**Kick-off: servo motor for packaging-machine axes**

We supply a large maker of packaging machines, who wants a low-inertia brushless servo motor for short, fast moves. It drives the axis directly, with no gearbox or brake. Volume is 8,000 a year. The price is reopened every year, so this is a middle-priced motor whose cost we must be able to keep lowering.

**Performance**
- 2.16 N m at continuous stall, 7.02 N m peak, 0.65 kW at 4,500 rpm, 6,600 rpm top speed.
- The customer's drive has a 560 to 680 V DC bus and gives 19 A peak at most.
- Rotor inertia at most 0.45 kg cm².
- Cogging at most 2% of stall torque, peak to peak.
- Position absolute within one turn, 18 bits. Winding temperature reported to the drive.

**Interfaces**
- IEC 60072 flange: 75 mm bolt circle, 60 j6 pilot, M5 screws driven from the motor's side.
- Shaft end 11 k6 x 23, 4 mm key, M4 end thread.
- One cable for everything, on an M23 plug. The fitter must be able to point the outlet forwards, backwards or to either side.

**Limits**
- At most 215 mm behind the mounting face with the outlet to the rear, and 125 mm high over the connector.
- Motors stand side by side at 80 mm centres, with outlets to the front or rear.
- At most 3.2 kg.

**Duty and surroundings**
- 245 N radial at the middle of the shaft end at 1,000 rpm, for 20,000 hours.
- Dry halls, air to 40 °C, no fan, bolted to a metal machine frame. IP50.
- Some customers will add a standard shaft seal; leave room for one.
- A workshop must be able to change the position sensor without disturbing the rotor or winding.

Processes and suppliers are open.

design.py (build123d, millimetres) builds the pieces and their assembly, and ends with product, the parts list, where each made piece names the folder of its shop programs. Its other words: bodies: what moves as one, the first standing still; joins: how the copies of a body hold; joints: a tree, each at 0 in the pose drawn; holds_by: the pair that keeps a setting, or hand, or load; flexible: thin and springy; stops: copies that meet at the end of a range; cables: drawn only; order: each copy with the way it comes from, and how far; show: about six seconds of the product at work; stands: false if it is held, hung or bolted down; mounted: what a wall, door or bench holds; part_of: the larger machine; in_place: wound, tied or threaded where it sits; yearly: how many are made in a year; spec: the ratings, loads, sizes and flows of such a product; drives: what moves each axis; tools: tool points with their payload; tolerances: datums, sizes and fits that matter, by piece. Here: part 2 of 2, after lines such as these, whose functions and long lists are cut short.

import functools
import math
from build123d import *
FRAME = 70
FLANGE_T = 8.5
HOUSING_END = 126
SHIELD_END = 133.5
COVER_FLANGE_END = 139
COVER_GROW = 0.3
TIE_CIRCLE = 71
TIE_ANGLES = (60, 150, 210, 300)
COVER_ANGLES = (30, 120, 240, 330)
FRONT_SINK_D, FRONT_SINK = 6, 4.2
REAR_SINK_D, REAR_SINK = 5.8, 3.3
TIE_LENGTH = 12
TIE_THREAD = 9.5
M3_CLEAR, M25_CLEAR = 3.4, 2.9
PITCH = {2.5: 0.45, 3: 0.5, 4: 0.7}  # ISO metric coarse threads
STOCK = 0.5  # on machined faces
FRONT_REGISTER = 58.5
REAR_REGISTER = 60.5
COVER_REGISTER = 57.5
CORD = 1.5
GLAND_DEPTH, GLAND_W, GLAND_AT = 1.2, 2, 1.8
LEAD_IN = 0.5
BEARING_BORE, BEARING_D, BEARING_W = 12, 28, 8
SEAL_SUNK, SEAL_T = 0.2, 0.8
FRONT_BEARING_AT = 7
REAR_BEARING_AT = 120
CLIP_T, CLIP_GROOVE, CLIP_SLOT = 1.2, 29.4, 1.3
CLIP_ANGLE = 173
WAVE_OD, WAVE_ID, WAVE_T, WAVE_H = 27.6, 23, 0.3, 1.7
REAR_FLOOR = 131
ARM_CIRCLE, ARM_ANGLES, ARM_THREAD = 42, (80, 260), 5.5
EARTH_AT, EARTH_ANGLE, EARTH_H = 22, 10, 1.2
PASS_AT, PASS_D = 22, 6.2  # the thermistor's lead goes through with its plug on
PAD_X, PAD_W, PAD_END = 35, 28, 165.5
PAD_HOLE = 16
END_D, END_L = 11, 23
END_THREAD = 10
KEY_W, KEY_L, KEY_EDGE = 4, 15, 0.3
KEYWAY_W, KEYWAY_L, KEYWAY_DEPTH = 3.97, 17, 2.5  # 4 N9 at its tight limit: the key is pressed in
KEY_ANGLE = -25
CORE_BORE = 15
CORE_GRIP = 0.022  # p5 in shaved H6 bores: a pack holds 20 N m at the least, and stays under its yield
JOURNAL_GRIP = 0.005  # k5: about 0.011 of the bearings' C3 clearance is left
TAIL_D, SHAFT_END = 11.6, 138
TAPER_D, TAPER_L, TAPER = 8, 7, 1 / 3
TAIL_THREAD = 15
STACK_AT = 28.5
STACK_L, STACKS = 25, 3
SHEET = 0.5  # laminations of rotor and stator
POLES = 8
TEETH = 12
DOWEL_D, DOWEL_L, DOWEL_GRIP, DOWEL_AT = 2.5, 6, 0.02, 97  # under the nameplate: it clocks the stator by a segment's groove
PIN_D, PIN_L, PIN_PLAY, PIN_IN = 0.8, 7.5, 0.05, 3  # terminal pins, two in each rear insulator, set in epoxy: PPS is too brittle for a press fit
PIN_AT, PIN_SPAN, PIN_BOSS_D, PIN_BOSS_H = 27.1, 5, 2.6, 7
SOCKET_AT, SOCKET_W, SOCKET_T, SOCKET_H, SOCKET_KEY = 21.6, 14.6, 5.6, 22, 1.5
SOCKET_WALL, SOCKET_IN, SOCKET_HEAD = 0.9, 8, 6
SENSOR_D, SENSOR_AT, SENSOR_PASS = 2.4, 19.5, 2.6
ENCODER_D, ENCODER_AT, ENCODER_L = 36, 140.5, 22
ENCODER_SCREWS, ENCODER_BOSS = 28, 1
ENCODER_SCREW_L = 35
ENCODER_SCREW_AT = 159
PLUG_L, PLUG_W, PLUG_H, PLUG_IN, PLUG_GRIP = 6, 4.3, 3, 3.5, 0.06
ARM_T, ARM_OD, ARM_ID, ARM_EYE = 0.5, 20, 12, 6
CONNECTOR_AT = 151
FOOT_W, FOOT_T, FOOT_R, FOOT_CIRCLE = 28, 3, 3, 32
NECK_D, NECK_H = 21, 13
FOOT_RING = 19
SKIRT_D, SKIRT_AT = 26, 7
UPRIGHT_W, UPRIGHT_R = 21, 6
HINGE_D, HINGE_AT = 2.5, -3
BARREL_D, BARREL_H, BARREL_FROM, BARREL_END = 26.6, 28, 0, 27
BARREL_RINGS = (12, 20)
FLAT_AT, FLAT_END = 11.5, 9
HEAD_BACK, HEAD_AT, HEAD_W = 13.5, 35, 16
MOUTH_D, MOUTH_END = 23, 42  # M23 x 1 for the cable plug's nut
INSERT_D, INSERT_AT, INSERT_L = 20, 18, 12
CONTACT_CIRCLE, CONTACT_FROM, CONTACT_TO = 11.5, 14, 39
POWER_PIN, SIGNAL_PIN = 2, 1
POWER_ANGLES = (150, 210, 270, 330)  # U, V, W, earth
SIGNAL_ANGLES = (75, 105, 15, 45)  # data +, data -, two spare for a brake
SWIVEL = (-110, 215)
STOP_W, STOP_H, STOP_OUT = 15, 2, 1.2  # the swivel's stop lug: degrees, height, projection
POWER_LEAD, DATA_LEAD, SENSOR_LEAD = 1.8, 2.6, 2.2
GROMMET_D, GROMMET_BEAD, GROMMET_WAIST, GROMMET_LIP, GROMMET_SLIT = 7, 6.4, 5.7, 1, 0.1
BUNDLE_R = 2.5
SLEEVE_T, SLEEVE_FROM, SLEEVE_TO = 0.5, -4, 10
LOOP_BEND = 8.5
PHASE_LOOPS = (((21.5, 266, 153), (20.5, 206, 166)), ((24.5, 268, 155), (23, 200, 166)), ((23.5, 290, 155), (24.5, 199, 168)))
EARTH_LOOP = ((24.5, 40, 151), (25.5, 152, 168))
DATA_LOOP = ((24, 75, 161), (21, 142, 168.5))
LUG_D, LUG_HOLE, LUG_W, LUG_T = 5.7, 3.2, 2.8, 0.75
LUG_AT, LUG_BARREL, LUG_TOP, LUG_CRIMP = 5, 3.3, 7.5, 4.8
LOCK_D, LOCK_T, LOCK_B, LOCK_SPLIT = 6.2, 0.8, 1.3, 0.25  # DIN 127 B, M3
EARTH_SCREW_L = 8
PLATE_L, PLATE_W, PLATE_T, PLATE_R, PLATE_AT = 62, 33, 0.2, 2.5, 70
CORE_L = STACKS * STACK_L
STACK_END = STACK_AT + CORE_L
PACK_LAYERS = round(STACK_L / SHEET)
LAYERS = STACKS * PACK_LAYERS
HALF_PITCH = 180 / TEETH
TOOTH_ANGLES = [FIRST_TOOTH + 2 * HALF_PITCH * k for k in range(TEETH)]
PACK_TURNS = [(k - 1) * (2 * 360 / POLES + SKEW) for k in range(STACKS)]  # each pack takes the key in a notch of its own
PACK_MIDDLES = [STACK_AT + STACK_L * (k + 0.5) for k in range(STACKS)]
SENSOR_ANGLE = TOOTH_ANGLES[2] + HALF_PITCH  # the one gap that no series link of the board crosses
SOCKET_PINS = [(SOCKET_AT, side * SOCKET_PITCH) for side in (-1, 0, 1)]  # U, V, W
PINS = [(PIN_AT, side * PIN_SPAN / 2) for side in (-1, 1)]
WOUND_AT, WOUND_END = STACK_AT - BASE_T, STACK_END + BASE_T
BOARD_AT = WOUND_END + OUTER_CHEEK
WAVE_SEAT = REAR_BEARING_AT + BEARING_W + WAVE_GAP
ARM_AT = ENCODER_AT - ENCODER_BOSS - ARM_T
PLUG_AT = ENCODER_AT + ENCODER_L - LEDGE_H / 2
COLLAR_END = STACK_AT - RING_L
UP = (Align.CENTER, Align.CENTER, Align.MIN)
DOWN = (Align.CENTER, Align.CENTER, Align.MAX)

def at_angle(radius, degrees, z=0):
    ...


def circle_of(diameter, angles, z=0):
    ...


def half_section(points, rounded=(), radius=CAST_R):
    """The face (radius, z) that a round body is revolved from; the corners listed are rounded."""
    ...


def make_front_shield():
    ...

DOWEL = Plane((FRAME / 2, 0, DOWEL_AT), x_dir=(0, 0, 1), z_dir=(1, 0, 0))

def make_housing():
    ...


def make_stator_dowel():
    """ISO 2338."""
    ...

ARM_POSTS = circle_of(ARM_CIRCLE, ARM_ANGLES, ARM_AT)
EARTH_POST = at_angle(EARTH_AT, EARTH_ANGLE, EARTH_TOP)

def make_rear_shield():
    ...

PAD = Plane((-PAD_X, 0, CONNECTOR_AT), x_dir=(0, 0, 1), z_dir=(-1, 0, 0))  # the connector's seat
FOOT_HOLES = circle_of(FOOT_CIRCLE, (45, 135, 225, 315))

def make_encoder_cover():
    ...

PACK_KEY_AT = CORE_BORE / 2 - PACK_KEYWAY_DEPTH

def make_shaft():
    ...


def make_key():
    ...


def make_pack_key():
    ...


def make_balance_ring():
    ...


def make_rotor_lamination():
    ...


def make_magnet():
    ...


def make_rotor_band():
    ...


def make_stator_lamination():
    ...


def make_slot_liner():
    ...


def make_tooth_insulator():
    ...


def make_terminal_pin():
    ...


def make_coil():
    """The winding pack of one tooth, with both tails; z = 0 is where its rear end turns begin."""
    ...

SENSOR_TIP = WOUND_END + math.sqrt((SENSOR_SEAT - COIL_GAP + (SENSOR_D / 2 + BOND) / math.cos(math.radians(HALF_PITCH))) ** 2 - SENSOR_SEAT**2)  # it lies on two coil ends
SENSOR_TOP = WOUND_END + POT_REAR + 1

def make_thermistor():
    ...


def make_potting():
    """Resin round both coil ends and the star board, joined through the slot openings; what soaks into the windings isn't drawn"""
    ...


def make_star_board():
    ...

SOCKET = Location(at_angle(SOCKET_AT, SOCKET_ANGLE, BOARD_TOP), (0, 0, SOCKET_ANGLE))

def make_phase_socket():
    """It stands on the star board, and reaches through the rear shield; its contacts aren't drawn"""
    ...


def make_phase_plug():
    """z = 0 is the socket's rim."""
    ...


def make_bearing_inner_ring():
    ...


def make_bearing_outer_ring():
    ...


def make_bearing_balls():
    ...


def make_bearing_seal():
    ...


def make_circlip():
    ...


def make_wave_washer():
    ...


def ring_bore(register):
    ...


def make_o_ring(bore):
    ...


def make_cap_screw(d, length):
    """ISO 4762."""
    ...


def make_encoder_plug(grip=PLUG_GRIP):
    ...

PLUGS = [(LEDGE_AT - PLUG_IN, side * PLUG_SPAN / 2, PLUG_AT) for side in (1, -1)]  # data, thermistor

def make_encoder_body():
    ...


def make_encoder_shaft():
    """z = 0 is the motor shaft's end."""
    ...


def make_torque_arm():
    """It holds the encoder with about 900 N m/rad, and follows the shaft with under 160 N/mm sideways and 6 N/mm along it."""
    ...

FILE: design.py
def make_earth_terminal():
    with BuildPart() as terminal:
        with BuildSketch():
            Circle(LUG_D / 2)
            Rectangle(LUG_AT + 1, LUG_W, align=(Align.MIN, Align.CENTER))
            Circle(LUG_HOLE / 2, mode=Mode.SUBTRACT)
        extrude(amount=LUG_T)
        with Locations((LUG_AT, 0)):
            Cylinder(LUG_BARREL / 2, LUG_TOP, align=UP)
            with Locations((0, 0, LUG_TOP)):
                Cylinder(LUG_BARREL / 2 - LUG_T, LUG_CRIMP, align=DOWN, mode=Mode.SUBTRACT)
    return terminal.part


def make_lock_washer():
    """Pressed flat, as under the tightened screw."""
    with BuildPart() as washer:
        Cylinder(LOCK_D / 2, LOCK_T, align=UP)
        Hole(LOCK_D / 2 - LOCK_B)
        with Locations(Location((LOCK_D / 2, 0, LOCK_T / 2), (30, 0, 0))):
            Box(LOCK_D / 2, LOCK_SPLIT, 4 * LOCK_T, mode=Mode.SUBTRACT)
    return washer.part


def make_grommet():
    """Slit, to go round the lead; z = 0 is the floor of the rear shield's pockets."""
    wall, bore, waist, rim, bead = SHIELD_END + STOCK - REAR_FLOOR, SENSOR_LEAD / 2, GROMMET_WAIST / 2, GROMMET_D / 2, GROMMET_BEAD / 2
    with BuildPart() as grommet:
        revolve(half_section([(bore, -GROMMET_LIP), (bead, -GROMMET_LIP), (bead, 0), (waist, 0), (waist, wall), (rim, wall), (rim, wall + GROMMET_LIP), (bore, wall + GROMMET_LIP)], (0, 1, 5, 6, 7), 0.4 * GROMMET_LIP), Axis.Z)
        Box(GROMMET_D, GROMMET_SLIT, 4 * wall, align=(Align.MIN, Align.CENTER, Align.CENTER), mode=Mode.SUBTRACT)
    return grommet.part


def make_lead_sleeve():
    with BuildPart() as sleeve:
        Cylinder(BUNDLE_R + POWER_LEAD / 2 + SLEEVE_T, SLEEVE_TO - SLEEVE_FROM, align=UP)
        Hole(BUNDLE_R + POWER_LEAD / 2)
    return sleeve.part


def stop_sector(start, span, grow=0):
    """A ring sector round the connector's neck, at the height of the stop lug."""
    r, z = NECK_D / 2, SKIRT_AT + 2
    with BuildPart() as sector:
        revolve(Rotation(0, 0, start) * half_section([(r - 1, z - grow), (r + STOP_OUT + grow, z - grow), (r + STOP_OUT + grow, z + STOP_H + grow), (r - 1, z + STOP_H + grow)]), Axis.Z, span)
    return sector.part


def make_connector_foot():
    gland = (FOOT_RING + CORD) / 2
    with BuildPart() as foot:
        with BuildSketch():
            RectangleRounded(FOOT_W, FOOT_W, FOOT_R)
            with Locations(*FOOT_HOLES):
                Circle(M25_CLEAR / 2, mode=Mode.SUBTRACT)
        extrude(amount=FOOT_T)
        Cylinder(NECK_D / 2, NECK_H, align=UP)
        add(stop_sector(-STOP_W / 2, STOP_W))
        Hole(PAD_HOLE / 2)
        revolve(half_section([(gland - GLAND_W / 2, 0), (gland + GLAND_W / 2, 0), (gland + GLAND_W / 2, GLAND_DEPTH), (gland - GLAND_W / 2, GLAND_DEPTH)]), Axis.Z, mode=Mode.SUBTRACT)
    return foot.part


BARREL = Plane((0, 0, BARREL_H), x_dir=(0, 1, 0), z_dir=(1, 0, 0))  # z along the plug's way out


def make_connector_elbow():
    r, side = BARREL_D / 2, UPRIGHT_W / 2
    with BuildPart() as elbow:
        with BuildSketch(BARREL.offset(BARREL_FROM)):
            Circle(r)
        extrude(amount=BARREL_END - BARREL_FROM)
        with BuildSketch():
            Polygon((BARREL_FROM, FLAT_AT), (FLAT_END - 4, FLAT_AT), (FLAT_END, r + 0.1), (BARREL_FROM, r + 0.1), align=None)  # grip flats
            mirror(about=Plane.XZ)
        extrude(amount=2 * BARREL_H, dir=(0, 0, 1), mode=Mode.SUBTRACT)
        with BuildSketch(*[BARREL.offset(z - 0.4) for z in BARREL_RINGS]):
            Circle(r + 1)
            Circle(r - 0.5, mode=Mode.SUBTRACT)
        extrude(amount=0.8, mode=Mode.SUBTRACT)
        with Locations((0, 0, SKIRT_AT)):
            Cylinder(SKIRT_D / 2, NECK_H + 1 - SKIRT_AT, align=UP)
        with BuildSketch(Plane.XY.offset(NECK_H + 1)):
            RectangleRounded(SKIRT_D - 1, UPRIGHT_W, UPRIGHT_R)
            with Locations((HINGE_AT, side), (HINGE_AT, -side)):
                Circle(HINGE_D / 2)
        extrude(amount=HEAD_AT - NECK_H - 1)
        with BuildSketch(BARREL.offset(-HEAD_BACK)):
            Circle(r - 0.5)
            with Locations((0, HEAD_AT - BARREL_H - 1)):
                Rectangle(HEAD_W, BARREL_D, align=(Align.CENTER, Align.MIN), mode=Mode.INTERSECT)  # lid over the wiring room
        extrude(amount=HEAD_BACK)
        Cylinder(NECK_D / 2 + 0.03, NECK_H, align=UP, mode=Mode.SUBTRACT)
        add(stop_sector(-SWIVEL[1] - STOP_W / 2, SWIVEL[1] - SWIVEL[0] + STOP_W, 0.1), mode=Mode.SUBTRACT)
        Cylinder(INSERT_D / 2 - 1, HEAD_AT, align=UP, mode=Mode.SUBTRACT)
        with BuildSketch(BARREL):
            Circle(INSERT_D / 2)
        extrude(amount=BARREL_END, mode=Mode.SUBTRACT)
    return elbow.part


def make_connector_mouth():
    """The bright sleeve with the M23 x 1 thread."""
    with BuildPart() as mouth:
        Cylinder(MOUTH_D / 2, MOUTH_END - BARREL_END, align=UP)
        chamfer(mouth.faces().sort_by(Axis.Z)[-1].edges(), LEAD_IN)
        Hole(INSERT_D / 2)
        with Locations((0, INSERT_D / 2, INSERT_AT + INSERT_L - BARREL_END)):
            Box(2, 2, MOUTH_END - INSERT_AT - INSERT_L - 1, align=UP)  # coding rib
    return mouth.part


def make_connector_insert():
    with BuildPart() as insert:
        with BuildSketch():
            Circle(INSERT_D / 2)
            for d, angles in ((POWER_PIN, POWER_ANGLES), (SIGNAL_PIN, SIGNAL_ANGLES)):
                with Locations(*circle_of(CONTACT_CIRCLE, angles)):
                    Circle(d / 2 + 0.4, mode=Mode.SUBTRACT)
        extrude(amount=INSERT_L)
    return insert.part


def make_contact(d):
    with BuildPart() as contact:
        Cylinder(d / 2, CONTACT_TO - CONTACT_FROM, align=UP)
        fillet(contact.faces().sort_by(Axis.Z)[-1].edges(), 0.4 * d)
        Cylinder(d / 2 + 0.4, INSERT_AT + INSERT_L - CONTACT_FROM, align=UP)  # crimp barrel
    return contact.part


def make_nameplate():
    with BuildPart() as plate:
        with BuildSketch():
            RectangleRounded(PLATE_L, PLATE_W, PLATE_R)
        extrude(amount=PLATE_T)
    return plate.part


MOTOR = Location((0, 0, FRAME / 2 + COVER_GROW), (-90, 0, 0))
ROTOR = MOTOR * Rotation(0, 0, KEY_ANGLE)
FOOT = MOTOR * PAD.location
MOUTH = FOOT * BARREL.location
FORWARD = Rotation(180, 0, 0)
TOOTH = [MOTOR * Rotation(0, 0, a) for a in TOOTH_ANGLES]
PACKS = [ROTOR * Location((0, 0, z), (0, 0, turn)) for z, turn in zip(PACK_MIDDLES, PACK_TURNS)]
POLE = [pack * Rotation(0, 0, 360 / POLES * k) for pack in PACKS for k in range(POLES)]  # magnetised on the finished rotor
FEEDBACK = MOTOR * Rotation(0, 0, ARM_ANGLES[0] - 90)
EARTH = Location(EARTH_POST, (0, 0, EARTH_ANGLE + 100))
BEARINGS = (FRONT_BEARING_AT, REAR_BEARING_AT)
GLAND_MIDDLE = GLAND_AT + GLAND_W / 2

if __name__ == "__main__":
    stator_lamination, rotor_lamination, magnet, balance_ring = make_stator_lamination(), make_rotor_lamination(), make_magnet(), make_balance_ring()
    insulator, liner, coil, terminal_pin = make_tooth_insulator(), make_slot_liner(), make_coil(), make_terminal_pin()
    pack_key, plug = make_pack_key(), make_encoder_plug()
    inner_ring, outer_ring, balls, seal = make_bearing_inner_ring(), make_bearing_outer_ring(), make_bearing_balls(), make_bearing_seal()
    tie_screw, arm_screw, foot_screw = make_cap_screw(3, TIE_LENGTH), make_cap_screw(2.5, 5), make_cap_screw(2.5, 8)
    power_contact, signal_contact = make_contact(POWER_PIN), make_contact(SIGNAL_PIN)
    assembly = Compound(children=[
        MOTOR * make_housing(),  # Housing-1
        MOTOR * make_front_shield(),  # Front shield-1
        MOTOR * make_rear_shield(),  # Rear shield-1
        MOTOR * make_encoder_cover(),  # Encoder cover-1
        MOTOR * Plane((FRAME / 2, 0, PLATE_AT), x_dir=(0, 0, 1), z_dir=(1, 0, 0)).location * make_nameplate(),  # Nameplate-1
        MOTOR * DOWEL.offset(-DOWEL_L).location * make_stator_dowel(),  # Stator dowel-1
        *[tooth * Pos(0, 0, STACK_AT + SHEET * k) * stator_lamination for tooth in TOOTH for k in range(LAYERS)],  # Stator lamination
        *[tooth * Location((0, 0, STACK_AT + CORE_L / 2), (turn, 0, 0)) * liner for tooth in TOOTH for turn in (0, 180)],  # Slot liner
        *[tooth * end * insulator for tooth in TOOTH for end in (Pos(0, 0, WOUND_AT) * FORWARD, Pos(0, 0, WOUND_END))],  # Tooth insulator
        *[tooth * Pos(x, y, WOUND_END + PIN_BOSS_H - PIN_IN) * terminal_pin for tooth in TOOTH for x, y in PINS],  # Terminal pin
        *[tooth * Pos(0, 0, WOUND_END) * coil for tooth in TOOTH],  # Coil
        MOTOR * Pos(at_angle(SENSOR_AT, SENSOR_ANGLE, SENSOR_TIP)) * make_thermistor(),  # Thermistor-1
        MOTOR * make_potting(),  # Potting-1
        MOTOR * Pos(0, 0, BOARD_AT) * make_star_board(),  # Star board-1
        MOTOR * SOCKET * make_phase_socket(),  # Phase socket-1
        MOTOR * SOCKET * Pos(0, 0, SOCKET_H) * make_phase_plug(),  # Phase plug-1
        ROTOR * make_shaft(),  # Shaft-1
        ROTOR * Plane((END_D / 2 - KEYWAY_DEPTH, 0, KEY_L / 2 - END_L), x_dir=(0, 0, 1), z_dir=(1, 0, 0)).location * make_key(),  # Key-1
        *[ROTOR * Plane((PACK_KEY_AT, 0, z), x_dir=(0, 0, 1), z_dir=(1, 0, 0)).location * pack_key for z in PACK_MIDDLES],  # Pack key
        *[pack * Pos(0, 0, SHEET * k - STACK_L / 2) * rotor_lamination for pack in PACKS for k in range(PACK_LAYERS)],  # Rotor lamination
        *[pole * magnet for pole in POLE],  # Magnet
        ROTOR * Pos(0, 0, STACK_AT) * make_rotor_band(),  # Rotor band-1
        *[ROTOR * Pos(0, 0, z) * balance_ring for z in (COLLAR_END, STACK_END)],  # Balance ring
        *[ROTOR * Pos(0, 0, z) * inner_ring for z in BEARINGS],  # Bearing inner ring
        *[MOTOR * Pos(0, 0, z) * outer_ring for z in BEARINGS],  # Bearing outer ring
        *[ROTOR * Pos(0, 0, z + BEARING_W / 2) * balls for z in BEARINGS],  # Bearing balls
        *[MOTOR * Pos(0, 0, z + side) * seal for z in BEARINGS for side in (SEAL_SUNK, BEARING_W - SEAL_SUNK - SEAL_T)],  # Bearing seal
        MOTOR * Location((0, 0, FRONT_BEARING_AT - CLIP_T), (0, 0, CLIP_ANGLE)) * make_circlip(),  # Circlip-1
        MOTOR * Pos(0, 0, WAVE_SEAT - WAVE_H) * make_wave_washer(),  # Wave washer-1
        MOTOR * Pos(0, 0, FLANGE_T + GLAND_MIDDLE) * make_o_ring(ring_bore(FRONT_REGISTER)),  # Front O-ring-1
        MOTOR * Pos(0, 0, HOUSING_END - GLAND_MIDDLE) * make_o_ring(ring_bore(REAR_REGISTER)),  # Rear O-ring-1
        MOTOR * Pos(0, 0, SHIELD_END + GLAND_MIDDLE) * make_o_ring(ring_bore(COVER_REGISTER)),  # Cover O-ring-1
        FOOT * Pos(0, 0, GLAND_DEPTH / 2) * make_o_ring(FOOT_RING),  # Connector O-ring-1
        *[MOTOR * Pos(p) * FORWARD * tie_screw for p in circle_of(TIE_CIRCLE, TIE_ANGLES, FRONT_SINK)],  # Tie screw
        *[MOTOR * Pos(p) * tie_screw for p in circle_of(TIE_CIRCLE, TIE_ANGLES, SHIELD_END - REAR_SINK)],  # Tie screw
        *[MOTOR * Pos(p) * tie_screw for p in circle_of(TIE_CIRCLE, COVER_ANGLES, COVER_FLANGE_END)],  # Tie screw
        FEEDBACK * Pos(0, 0, ENCODER_AT) * make_encoder_body(),  # Encoder body-1
        ROTOR * Pos(0, 0, SHAFT_END) * make_encoder_shaft(),  # Encoder shaft-1
        ROTOR * Pos(0, 0, ENCODER_SCREW_AT) * make_cap_screw(3, ENCODER_SCREW_L),  # Encoder screw-1
        *[FEEDBACK * Pos(p) * plug for p in PLUGS],  # Encoder plug
        FEEDBACK * Pos(0, 0, ARM_AT) * make_torque_arm(),  # Torque arm-1
        *[FEEDBACK * Pos(p) * FORWARD * arm_screw for p in circle_of(ENCODER_SCREWS, (0, 180), ARM_AT)],  # Arm screw
        *[MOTOR * Pos(p) * Pos(0, 0, ARM_T) * arm_screw for p in ARM_POSTS],  # Arm screw
        MOTOR * EARTH * make_earth_terminal(),  # Earth terminal-1
        MOTOR * EARTH * Pos(0, 0, LUG_T) * make_lock_washer(),  # Lock washer-1
        MOTOR * EARTH * Pos(0, 0, LUG_T + LOCK_T) * make_cap_screw(3, EARTH_SCREW_L),  # Earth screw-1
        MOTOR * Pos(at_angle(PASS_AT, SENSOR_ANGLE, REAR_FLOOR)) * make_grommet(),  # Grommet-1
        FOOT * Pos(0, 0, SLEEVE_FROM) * make_lead_sleeve(),  # Lead sleeve-1
        FOOT * make_connector_foot(),  # Connector foot-1
        FOOT * make_connector_elbow(),  # Connector elbow-1
        MOUTH * Pos(0, 0, BARREL_END) * make_connector_mouth(),  # Connector mouth-1
        MOUTH * Pos(0, 0, INSERT_AT) * make_connector_insert(),  # Connector insert-1
        *[MOUTH * Pos(p) * power_contact for p in circle_of(CONTACT_CIRCLE, POWER_ANGLES, CONTACT_FROM)],  # Power contact
        *[MOUTH * Pos(p) * signal_contact for p in circle_of(CONTACT_CIRCLE, SIGNAL_ANGLES, CONTACT_FROM)],  # Signal contact
        *[FOOT * Pos(x, y, FOOT_T) * foot_screw for x, y, _ in FOOT_HOLES],  # Connector screw
    ])


def place(frame, *point):
    """A point of the motor's or the connector's frame, in the product's."""
    return [round(v, 3) for v in (frame * Pos(*point)).position]


def heading(frame, *way):
    return [round(a - b, 3) for a, b in zip(place(frame, *way), place(frame, 0, 0, 0))]


def copies(name, first, last=None):
    return [f"{name}-{k}" for k in (range(first, last + 1) if last else range(1, first + 1))]


def put(names, way, travel):
    return {"put": [names] if isinstance(names, str) else names, "from": way, "travel": travel}


FRONT, REAR, SIDE = heading(MOTOR, 0, 0, -1), heading(MOTOR, 0, 0, 1), heading(FOOT, 0, 0, 1)
SEGMENTS = [copies("Stator lamination", LAYERS * k + 1, LAYERS * (k + 1)) for k in range(TEETH)]
CORES = [copies("Rotor lamination", PACK_LAYERS * k + 1, PACK_LAYERS * (k + 1)) for k in range(STACKS)]
CORE = copies("Rotor lamination", LAYERS)
TERMINALS = copies("Terminal pin", 2 * TEETH)
MAGNETS = copies("Magnet", STACKS * POLES)
ELBOW = ["Connector elbow-1", "Connector mouth-1", "Connector insert-1", *copies("Power contact", 4), *copies("Signal contact", 4)]


def bearing(k):
    return [f"Bearing outer ring-{k}", f"Bearing inner ring-{k}", f"Bearing balls-{k}", *copies("Bearing seal", 2 * k - 1, 2 * k)]


def stacked(sheets):
    return [{"put": sheets[:1]}, *[put(sheet, REAR, 2) for sheet in sheets[1:]]]


def wound_segment(k):
    """One tooth: stacked, lined, capped and wound. The liners' flaps are held open for the winding, and taped shut over it."""
    return {"group": f"segment {k + 1}", "steps": [
        *stacked(SEGMENTS[k]),
        put(f"Slot liner-{2 * k + 1}", heading(TOOTH[k], 0, 1, 0), 8),
        put(f"Slot liner-{2 * k + 2}", heading(TOOTH[k], 0, -1, 0), 8),
        put(f"Tooth insulator-{2 * k + 1}", FRONT, 8),
        put(f"Tooth insulator-{2 * k + 2}", REAR, 8),
        put(TERMINALS[2 * k:2 * k + 2], REAR, 6),
        {"put": [f"Coil-{k + 1}"], "in_place": "wound"}]}


def joint_way(k):
    """Square to the joint between a segment and the one before it: the way that the tongue enters the groove."""
    return heading(TOOTH[k], *at_angle(1, 90 - HALF_PITCH))


def half_ring(first):
    later = [step for k in range(first + 1, first + TEETH // 2) for step in (wound_segment(k), put(f"@segment {k + 1}", joint_way(k), 20))]
    return [wound_segment(first), {"put": [f"@segment {first + 1}"]}, *later]


def lead(d, finish, *points):
    return {"d": d, "finish": finish, "through": [[body, place(frame, *at), heading(frame, *way)] for body, frame, at, way in points]}


def round_encoder(loop):
    """Along the cover's wall through the loop's two points: it climbs at the first, and runs level at the second."""
    way = math.copysign(1, loop[1][1] - loop[0][1])
    return [("frame", MOTOR, at_angle(*point), Vector(at_angle(way, point[1] + 90, climb)).normalized()) for point, climb in zip(loop, (0.4, 0))]


def to_contact(along, across, end):
    """Down beside the encoder, out through the connector's neck at that place, and round the elbow to the contacts."""
    return [("frame", MOTOR, (LOOP_BEND - PAD_X - SLEEVE_FROM - along, across, CONNECTOR_AT + LOOP_BEND), (0, 0, -1)),
            *(("frame", FOOT, (along, across, z), (0, 0, 1)) for z in (SLEEVE_FROM, SLEEVE_TO)), ("elbow", MOUTH, end, (0, 0, 1))]


def power_lead(finish, frame, start, loop, angle):
    along, across, _ = at_angle(BUNDLE_R, angle + 90)
    return lead(POWER_LEAD, finish, ("frame", frame, start, (0, 0, 1)), *round_encoder(loop), *to_contact(along, across, at_angle(CONTACT_CIRCLE / 2, angle, CONTACT_FROM)))


def plug_end(k):
    x, y, z = PLUGS[k]
    return (x + PLUG_L, y, z)


def data_lead():
    beside = BUNDLE_R + POWER_LEAD / 2 + SLEEVE_T + DATA_LEAD / 2 + 0.5
    plus, minus = map(Vector, circle_of(CONTACT_CIRCLE, SIGNAL_ANGLES[:2], CONTACT_FROM))
    x, y, z = plug_end(0)
    bend = [("frame", FEEDBACK, (x, y, z), (1, 0, 0)), ("frame", FEEDBACK, (x + LOOP_BEND, y + LOOP_BEND, z), (0, 1, 0))]
    return lead(DATA_LEAD, "grey plastic", *bend, *round_encoder(DATA_LOOP), *to_contact(0, beside, (plus + minus) / 2))


def sensor_lead():
    through = [at_angle(SENSOR_AT, SENSOR_ANGLE, SENSOR_TOP), *(at_angle(PASS_AT, SENSOR_ANGLE, z) for z in (REAR_FLOOR - GROMMET_LIP, SHIELD_END + STOCK + GROMMET_LIP, PLUG_AT - LOOP_BEND - 1))]
    return lead(SENSOR_LEAD, "blue plastic", *(("frame", MOTOR, point, (0, 0, 1)) for point in through), ("frame", FEEDBACK, plug_end(1), (-1, 0, 0)))


ENCODER = "optical absolute motor-feedback encoder, 18 bit single-turn, 36 mm, tapered shaft, two-wire DSL, 7 to 12 V, thermistor input"
CONNECTOR = "M23 right-angle hybrid receptacle, swivels 325 degrees with friction, 4 power contacts 630 V 30 A, 4 signal contacts"
BEARING = "deep-groove ball bearing 6001-2RS/C3, 12 x 28 x 8, greased, C 5.4 kN"
PHASE_CONNECTOR = "keyed three-pole wire-to-board connector, 5 mm pitch, 630 V 20 A, to 150 C, friction lock"
BLACK = "#2c2b2e paint"

product = {
    "name": "Low-inertia servo motor, 75 mm bolt circle",
    "yearly": 8000,
    "pieces": {
        "Housing": {"folder": "housing", "material": "aluminium 6063-T6", "finish": BLACK,
                    "threads": [{"male": False, "d": 3, "pitch": PITCH[3], "from": at_angle(TIE_CIRCLE / 2, a, z), "to": at_angle(TIE_CIRCLE / 2, a, z + way * TIE_THREAD)} for a in TIE_ANGLES for z, way in ((FLANGE_T, 1), (HOUSING_END, -1))]},
        "Front shield": {"folder": "front_shield", "material": "aluminium A380", "finish": "aluminium"},
        "Rear shield": {"folder": "rear_shield", "material": "aluminium A380", "finish": BLACK},
        "Encoder cover": {"folder": "encoder_cover", "material": "aluminium A380", "finish": BLACK},
        "Nameplate": {"folder": "nameplate", "material": "PET", "finish": "#d4d4d8 plastic"},
        "Stator lamination": {"folder": "stator_lamination", "material": "electrical steel M400-50A", "finish": "steel"},
        "Slot liner": {"folder": "slot_liner", "material": "PET", "finish": "#efe8d0 plastic"},
        "Tooth insulator": {"folder": "tooth_insulator", "material": "PPS-GF40", "finish": "#e6dcc0 plastic"},
        "Star board": {"folder": "star_board", "material": "FR4", "finish": "green"},
        "Shaft": {"folder": "shaft", "material": "alloy steel 42CrMo4", "finish": "steel",
                  "threads": [{"male": False, "d": d, "pitch": PITCH[d], "from": [0, 0, a], "to": [0, 0, b]} for d, a, b in ((4, -END_L, END_THREAD - END_L), (3, SHAFT_END - TAPER_L, SHAFT_END - TAIL_THREAD))]},
        "Rotor lamination": {"folder": "rotor_lamination", "material": "electrical steel M400-50A", "finish": "steel"},
        "Balance ring": {"folder": "balance_ring", "material": "brass C360", "finish": "brass"},
        "Torque arm": {"folder": "torque_arm", "material": "stainless spring steel 301", "finish": "stainless steel"},
        # Wire, resin and roving are bought as such, and wound or poured in place; each is drawn as the one solid that it becomes
        "Coil": {"bought": "enamelled copper winding wire 0.6 mm, grade 2, class 200, 9.4 m for 52 turns, 2.9 A, 6.7 W", "material": "copper", "finish": "copper", "grams": 24.5},
        "Terminal pin": {"bought": "pointed solder pin 0.8 x 7.5, tinned brass", "material": "brass, tinned", "finish": "tin", "grams": 0.03},
        "Thermistor": {"bought": "NTC winding thermistor 10 k, 2.4 mm, to 200 C, bead and lead in two sleeves: reinforced insulation for 1000 V, tested at 4 kV", "material": "glass", "finish": "blue plastic", "grams": 0.1},
        "Potting": {"bought": "two-part epoxy resin for vacuum potting, class F", "material": "epoxy", "finish": "#8a5a1e plastic", "grams": 85},
        "Phase socket": {"bought": f"{PHASE_CONNECTOR}: board socket, raised 22 mm", "material": "PPS", "finish": "black plastic", "grams": 2.6},
        "Phase plug": {"bought": f"{PHASE_CONNECTOR}: crimp plug for 0.75 mm2", "material": "PPS", "finish": "white plastic", "grams": 1.3},
        "Stator dowel": {"bought": f"ISO2338 {DOWEL_D}x{DOWEL_L}", "finish": "steel"},
        "Pack key": {"bought": "parallel key DIN 6885 A 2 x 2 x 20, steel C45", "material": "steel C45", "finish": "steel", "grams": 0.6},
        "Magnet": {"bought": "NdFeB loaf magnet N42SH 24.5 x 8 x 3, nickel plated", "material": "neodymium", "finish": "nickel", "grams": 4.1},
        "Rotor band": {"bought": "aramid roving with epoxy, wound 0.2 thick", "material": "aramid fibre", "finish": "#c9a93a plastic", "grams": 1.6, "flexible": True},  # limp while it is wound, stiff once cured
        "Key": {"bought": "parallel key DIN 6885 B 4 x 4 x 15, steel C45", "material": "steel C45", "finish": "steel", "grams": 1.8},
        "Bearing inner ring": {"bought": BEARING, "material": "bearing steel 100Cr6", "finish": "bright steel", "grams": 5.5},
        "Bearing outer ring": {"bought": BEARING, "material": "bearing steel 100Cr6", "finish": "bright steel", "grams": 10.5},
        "Bearing balls": {"bought": BEARING, "material": "bearing steel 100Cr6", "finish": "bright steel", "grams": 4},
        "Bearing seal": {"bought": BEARING, "material": "rubber NBR", "finish": "black rubber", "grams": 0.3},
        "Circlip": {"bought": "bore circlip DIN 472 28 x 1.2, groove 29.4 x 1.3", "material": "spring steel", "finish": "blackened spring steel", "grams": 1.8, "flexible": True},
        "Wave washer": {"bought": "wave spring washer for bearing 6001, 27.6 x 23 x 0.3, 2.5 high when free, 40 N at 1.4", "material": "spring steel", "finish": "bright steel", "grams": 0.43, "flexible": True},

        **{f"{name} O-ring": {"bought": f"ORING {bore:g}x{CORD}", "material": "rubber FKM", "finish": "black rubber"}
           for name, bore in (("Front", ring_bore(FRONT_REGISTER)), ("Rear", ring_bore(REAR_REGISTER)), ("Cover", ring_bore(COVER_REGISTER)), ("Connector", FOOT_RING))},
        "Tie screw": {"bought": f"ISO4762 M3x{TIE_LENGTH}", "finish": "zinc steel"},
        "Encoder screw": {"bought": f"ISO4762 M3x{ENCODER_SCREW_L}", "finish": "zinc steel"},
        "Earth screw": {"bought": f"ISO4762 M3x{EARTH_SCREW_L}", "finish": "zinc steel"},
        "Lock washer": {"bought": "spring lock washer M3, DIN 127 B, 3.1 x 6.2 x 0.8", "material": "zinc steel", "finish": "zinc steel", "grams": 0.11},
        "Arm screw": {"bought": "ISO4762 M2.5x5", "finish": "zinc steel"},
        "Connector screw": {"bought": "ISO4762 M2.5x8", "finish": "zinc steel"},
        "Encoder body": {"bought": ENCODER, "material": "aluminium", "finish": "aluminium", "grams": 80,
                         "threads": [{"male": False, "d": 2.5, "pitch": PITCH[2.5], "from": [x, y, -ENCODER_BOSS], "to": [x, y, 6]} for x, y, _ in circle_of(ENCODER_SCREWS, (0, 180))]},
        "Encoder shaft": {"bought": ENCODER, "material": "stainless steel", "finish": "stainless steel", "grams": 13},
        "Encoder plug": {"bought": "keyed two-pole crimp plug, 1.25 mm pitch, 125 V 1 A", "material": "PA66", "finish": "white plastic", "grams": 0.2},
        "Earth terminal": {"bought": "crimp ring terminal M3, bent 90 degrees, 0.5-1.5 mm2", "material": "copper, tinned", "finish": "tin", "grams": 0.5},
        "Grommet": {"bought": "slit silicone grommet for a 5.7 mm hole, bore 2.2, 3 mm wall, to 180 C", "material": "silicone", "finish": "#b5482f rubber", "grams": 0.15, "flexible": True},
        "Lead sleeve": {"bought": "heat-shrink sleeve 9.5 mm, fluoroelastomer, 14 long, to 200 C", "material": "rubber FKM", "finish": "black rubber", "grams": 0.3, "flexible": True},
        "Connector foot": {"bought": CONNECTOR, "material": "zinc", "finish": "#232325 paint", "grams": 20},
        "Connector elbow": {"bought": CONNECTOR, "material": "zinc", "finish": "#232325 paint", "grams": 75},
        "Connector mouth": {"bought": CONNECTOR, "material": "brass, nickel plated", "finish": "nickel", "grams": 13},
        "Connector insert": {"bought": CONNECTOR, "material": "PBT", "finish": "black plastic", "grams": 5},
        "Power contact": {"bought": CONNECTOR, "material": "brass, gold plated", "finish": "gold", "grams": 1},
        "Signal contact": {"bought": CONNECTOR, "material": "brass, gold plated", "finish": "gold", "grams": 0.4},
    },
    "bodies": {
        "frame": ["Housing-1"],
        "rotor": ["Shaft-1", "Key-1", *copies("Pack key", STACKS), *CORE, *MAGNETS, "Rotor band-1", *copies("Balance ring", 2), *copies("Bearing inner ring", 2), *copies("Bearing balls", 2), "Encoder shaft-1", "Encoder screw-1"],  # the balls' cages run at 0.38 of the shaft's speed
        "elbow": ELBOW,
    },
    "joins": [  # the earth screw has its lock washer, and every other screw is set with medium thread-locker
        *[[a, b, "glue"] for sheets in (*SEGMENTS, *CORES) for a, b in zip(sheets, sheets[1:])],  # bonding varnish, baked in a stacking jig
        [SEGMENTS[0][LAYERS // 2], "Housing-1", "press"],
        ["Stator dowel-1", "Housing-1", "press"],
        *[[segment[end], "Potting-1", "glue"] for segment in SEGMENTS for end in (0, -1)],
        *[[name, "Potting-1", "glue"] for name in ("Housing-1", "Thermistor-1", "Star board-1", *copies("Coil", TEETH), *copies("Tooth insulator", 2 * TEETH))],
        *[[name, other, how] for k, name in enumerate(TERMINALS) for other, how in ((f"Tooth insulator-{k // 2 * 2 + 2}", "glue"), (f"Coil-{k // 2 + 1}", "solder"), ("Star board-1", "solder"))],
        ["Phase socket-1", "Star board-1", "solder"],
        ["Phase plug-1", "Phase socket-1", "press"],
        *[[name, "Shaft-1", "press"] for name in (*CORE, "Key-1", *copies("Pack key", STACKS), *copies("Balance ring", 2), *copies("Bearing inner ring", 2))],
        *[[name, CORES[k // POLES][PACK_LAYERS // 2], "magnet"] for k, name in enumerate(MAGNETS)],
        *[[name, "Rotor band-1", "glue"] for name in MAGNETS],
        ["Circlip-1", "Front shield-1", "snap"],
        ["Nameplate-1", "Housing-1", "glue"],
        *[[name, "Encoder body-1", "press"] for name in copies("Encoder plug", 2)],
    ],
    "joints": [
        {"name": "shaft", "type": "hinge", "on": "frame", "moves": "rotor", "at": place(MOTOR, 0, 0, FRONT_BEARING_AT + BEARING_W / 2), "axis": REAR},
        {"name": "swivel", "type": "hinge", "on": "frame", "moves": "elbow", "at": place(FOOT, 0, 0, SKIRT_AT), "axis": SIDE, "range": list(SWIVEL), "holds_by": ["Connector foot-1", "Connector elbow-1"]},
    ],
    "stops": [{"joint": "swivel", "at": end, "between": ["Connector foot-1", "Connector elbow-1"]} for end in SWIVEL],
    "drives": [{"joint": "shaft", "by": ["Coil-1", "Magnet-1"], "rated": 2.16, "peak": 7.02, "speed": 6600 * 6, "brake": False}],
    "tools": [{"on": "Shaft-1", "at": place(MOTOR, 0, 0, -END_L / 2), "payload_kg": 25}],
    # Power: the drive in the cabinet switches its 560 to 680 V bus onto U, V and W, 4.1 A peak at stall and 19 A at most. Three 0.75 mm2 leads run from the power
    #   contacts to the phase plug, whose socket stands on the star board, which joins the twelve coils. Fuses, overload trip, stop and safe torque-off are that drive's. There is no brake.
    # Earth: 0.75 mm2 from the fourth power contact to a screw of its own in the rear shield.
    # Encoder: 7 to 12 V, 0.15 A from the drive, on the pair that also carries its data, from two signal contacts to the first keyed plug.
    #   The pair is twisted and screened, in a jacket rated 1000 V, and runs outside the power leads' sleeve.
    # Thermistor: read by the encoder, through the second keyed plug. Its two sleeves run unbroken from the bead to that plug.
    # Each pair is drawn as its jacket
    "cables": [
        *[power_lead(finish, MOTOR * SOCKET, (0, y, SOCKET_H + SOCKET_HEAD), loop, angle)  # U, V, W
          for finish, (_, y), loop, angle in zip(("brown plastic", "black plastic", "blue plastic"), SOCKET_PINS, PHASE_LOOPS, POWER_ANGLES)],
        power_lead("green plastic", MOTOR * EARTH, (LUG_AT, 0, LUG_TOP), EARTH_LOOP, POWER_ANGLES[3]),
        data_lead(),
        sensor_lead(),
    ],
    "order": [
        *half_ring(0),
        {"group": "half ring", "steps": half_ring(TEETH // 2)},
        put("@half ring", joint_way(TEETH // 2), 20),  # the halves close round a mandrel, which holds them until the housing grips
        {"group": "board", "steps": [{"put": ["Star board-1"]}, put("Phase socket-1", REAR, 5)]},
        put("@board", REAR, 6),
        put("Thermistor-1", REAR, 10),
        {"group": "housing", "steps": [{"put": ["Housing-1"]}, put("Stator dowel-1", heading(MOTOR, 1, 0, 0), 8)]},
        put("@housing", FRONT, 110),  # hot, over the ring, its dowel along a groove, until its shoulder seats
        {"put": ["Potting-1"], "in_place": "poured"},  # under vacuum, after the winding's high-voltage test
        {"group": "front end", "steps": [
            {"put": ["Front shield-1"]},
            put(bearing(1), FRONT, 20),
            put("Circlip-1", FRONT, 12),
            put("Front O-ring-1", REAR, 10),
            {"group": "rotor", "steps": [
                {"put": ["Shaft-1"]},
                put("Balance ring-1", REAR, 115),
                put(copies("Pack key", STACKS), heading(ROTOR, 1, 0, 0), 4),
                *[step for k, sheets in enumerate(CORES, 1) for step in ({"group": f"pack {k}", "steps": stacked(sheets)}, put(f"@pack {k}", REAR, 112))],
                *[put(name, heading(pole, 1, 0, 0), 6) for name, pole in zip(MAGNETS, POLE)],
                put("Balance ring-2", REAR, 37),
                {"put": ["Rotor band-1"], "in_place": "wound"},
                put(bearing(2), REAR, 20)]},
            put("@rotor", REAR, 45)]},
        put("@front end", FRONT, 135),
        put(copies("Tie screw", 4), FRONT, 15),
        {"group": "rear end", "steps": [{"put": ["Rear shield-1"]}, put("Wave washer-1", FRONT, 12), put("Rear O-ring-1", FRONT, 8), put("Cover O-ring-1", REAR, 8)]},
        put("@rear end", REAR, 25),
        put(copies("Tie screw", 5, 8), REAR, 15),
        put("Grommet-1", REAR, 10),
        {"group": "encoder", "steps": [{"put": ["Encoder body-1", "Encoder shaft-1"]}, put("Torque arm-1", FRONT, 12), put(copies("Arm screw", 2), FRONT, 10)]},
        put("@encoder", REAR, 12),
        put("Encoder screw-1", REAR, 42),
        put(copies("Arm screw", 3, 4), REAR, 30),
        put("Encoder plug-2", heading(FEEDBACK, 1, 0, 0), 14),
        {"group": "cover", "steps": [  # the receptacle comes with its leads crimped on; their plugs and terminal pass the cover's hole
            {"put": ["Encoder cover-1"]},
            put("Lead sleeve-1", SIDE, 8),
            put("Connector O-ring-1", SIDE, 5),
            put(["Connector foot-1", *ELBOW], SIDE, 15),
            *[{"put": [name], "path": [heading(FOOT, 0, 0, 8.5), heading(FOOT, 0, math.copysign(15, y), 0)]} for name, (_, y, _) in zip(copies("Connector screw", 4), FOOT_HOLES)]]},
        put("Earth terminal-1", REAR, 30),  # the cover is held beside the motor while its leads are connected
        {"group": "earth screw", "steps": [{"put": ["Earth screw-1"]}, put("Lock washer-1", FRONT, 10)]},
        put("@earth screw", REAR, 35),
        put("Phase plug-1", REAR, 35),
        put("Encoder plug-1", heading(FEEDBACK, 1, 0, 0), 14),
        put("@cover", REAR, 35),
        put(copies("Tie screw", 9, 12), REAR, 48),
        put("Key-1", heading(ROTOR, 1, 0, 0), 6),
        put("Nameplate-1", heading(MOTOR, 1, 0, 0), 5),
    ],
    "show": [
        {"move": {"swivel": 180}, "seconds": 1.2},
        {"move": {"shaft": 180}, "seconds": 0.6},
        {"move": {"shaft": -90}, "seconds": 0.6},
        {"move": {"shaft": 1440}, "seconds": 2.4, "steady": True},
        {"move": {"swivel": 0}, "seconds": 1.2},
    ],
    "stands": False,
    "mounted": ["Front shield-1"],
    "part_of": "machine axis",
    # js5 on the seats as drawn: 12 k5 under both bearings, 15 p5 under the packs and balance rings
    "tolerances": {"Shaft": {"features": [*[{"at": [-(BEARING_BORE + JOURNAL_GRIP) / 2, 0, z + BEARING_W / 2], "size": "js5"} for z in BEARINGS],
                                          {"at": [-(CORE_BORE + CORE_GRIP) / 2, 0, PACK_MIDDLES[1]], "size": "js5"}]}},
    "spec": {
        "grams": 2800,
        "size": [None, None, FRAME],
        "volts": 480,
        "watts": 650,
        "ip": 50,
        "mates": [["Front shield-1", "PCD 75"], ["Shaft-1", "M4"]],
        "loads": [{"on": "Shaft-1", "newtons": 245, "way": [0, 0, -1], "at": place(MOTOR, 0, 0, -END_L / 2)}, {"joint": "shaft", "newton_metres": 7.02}],
    },
}
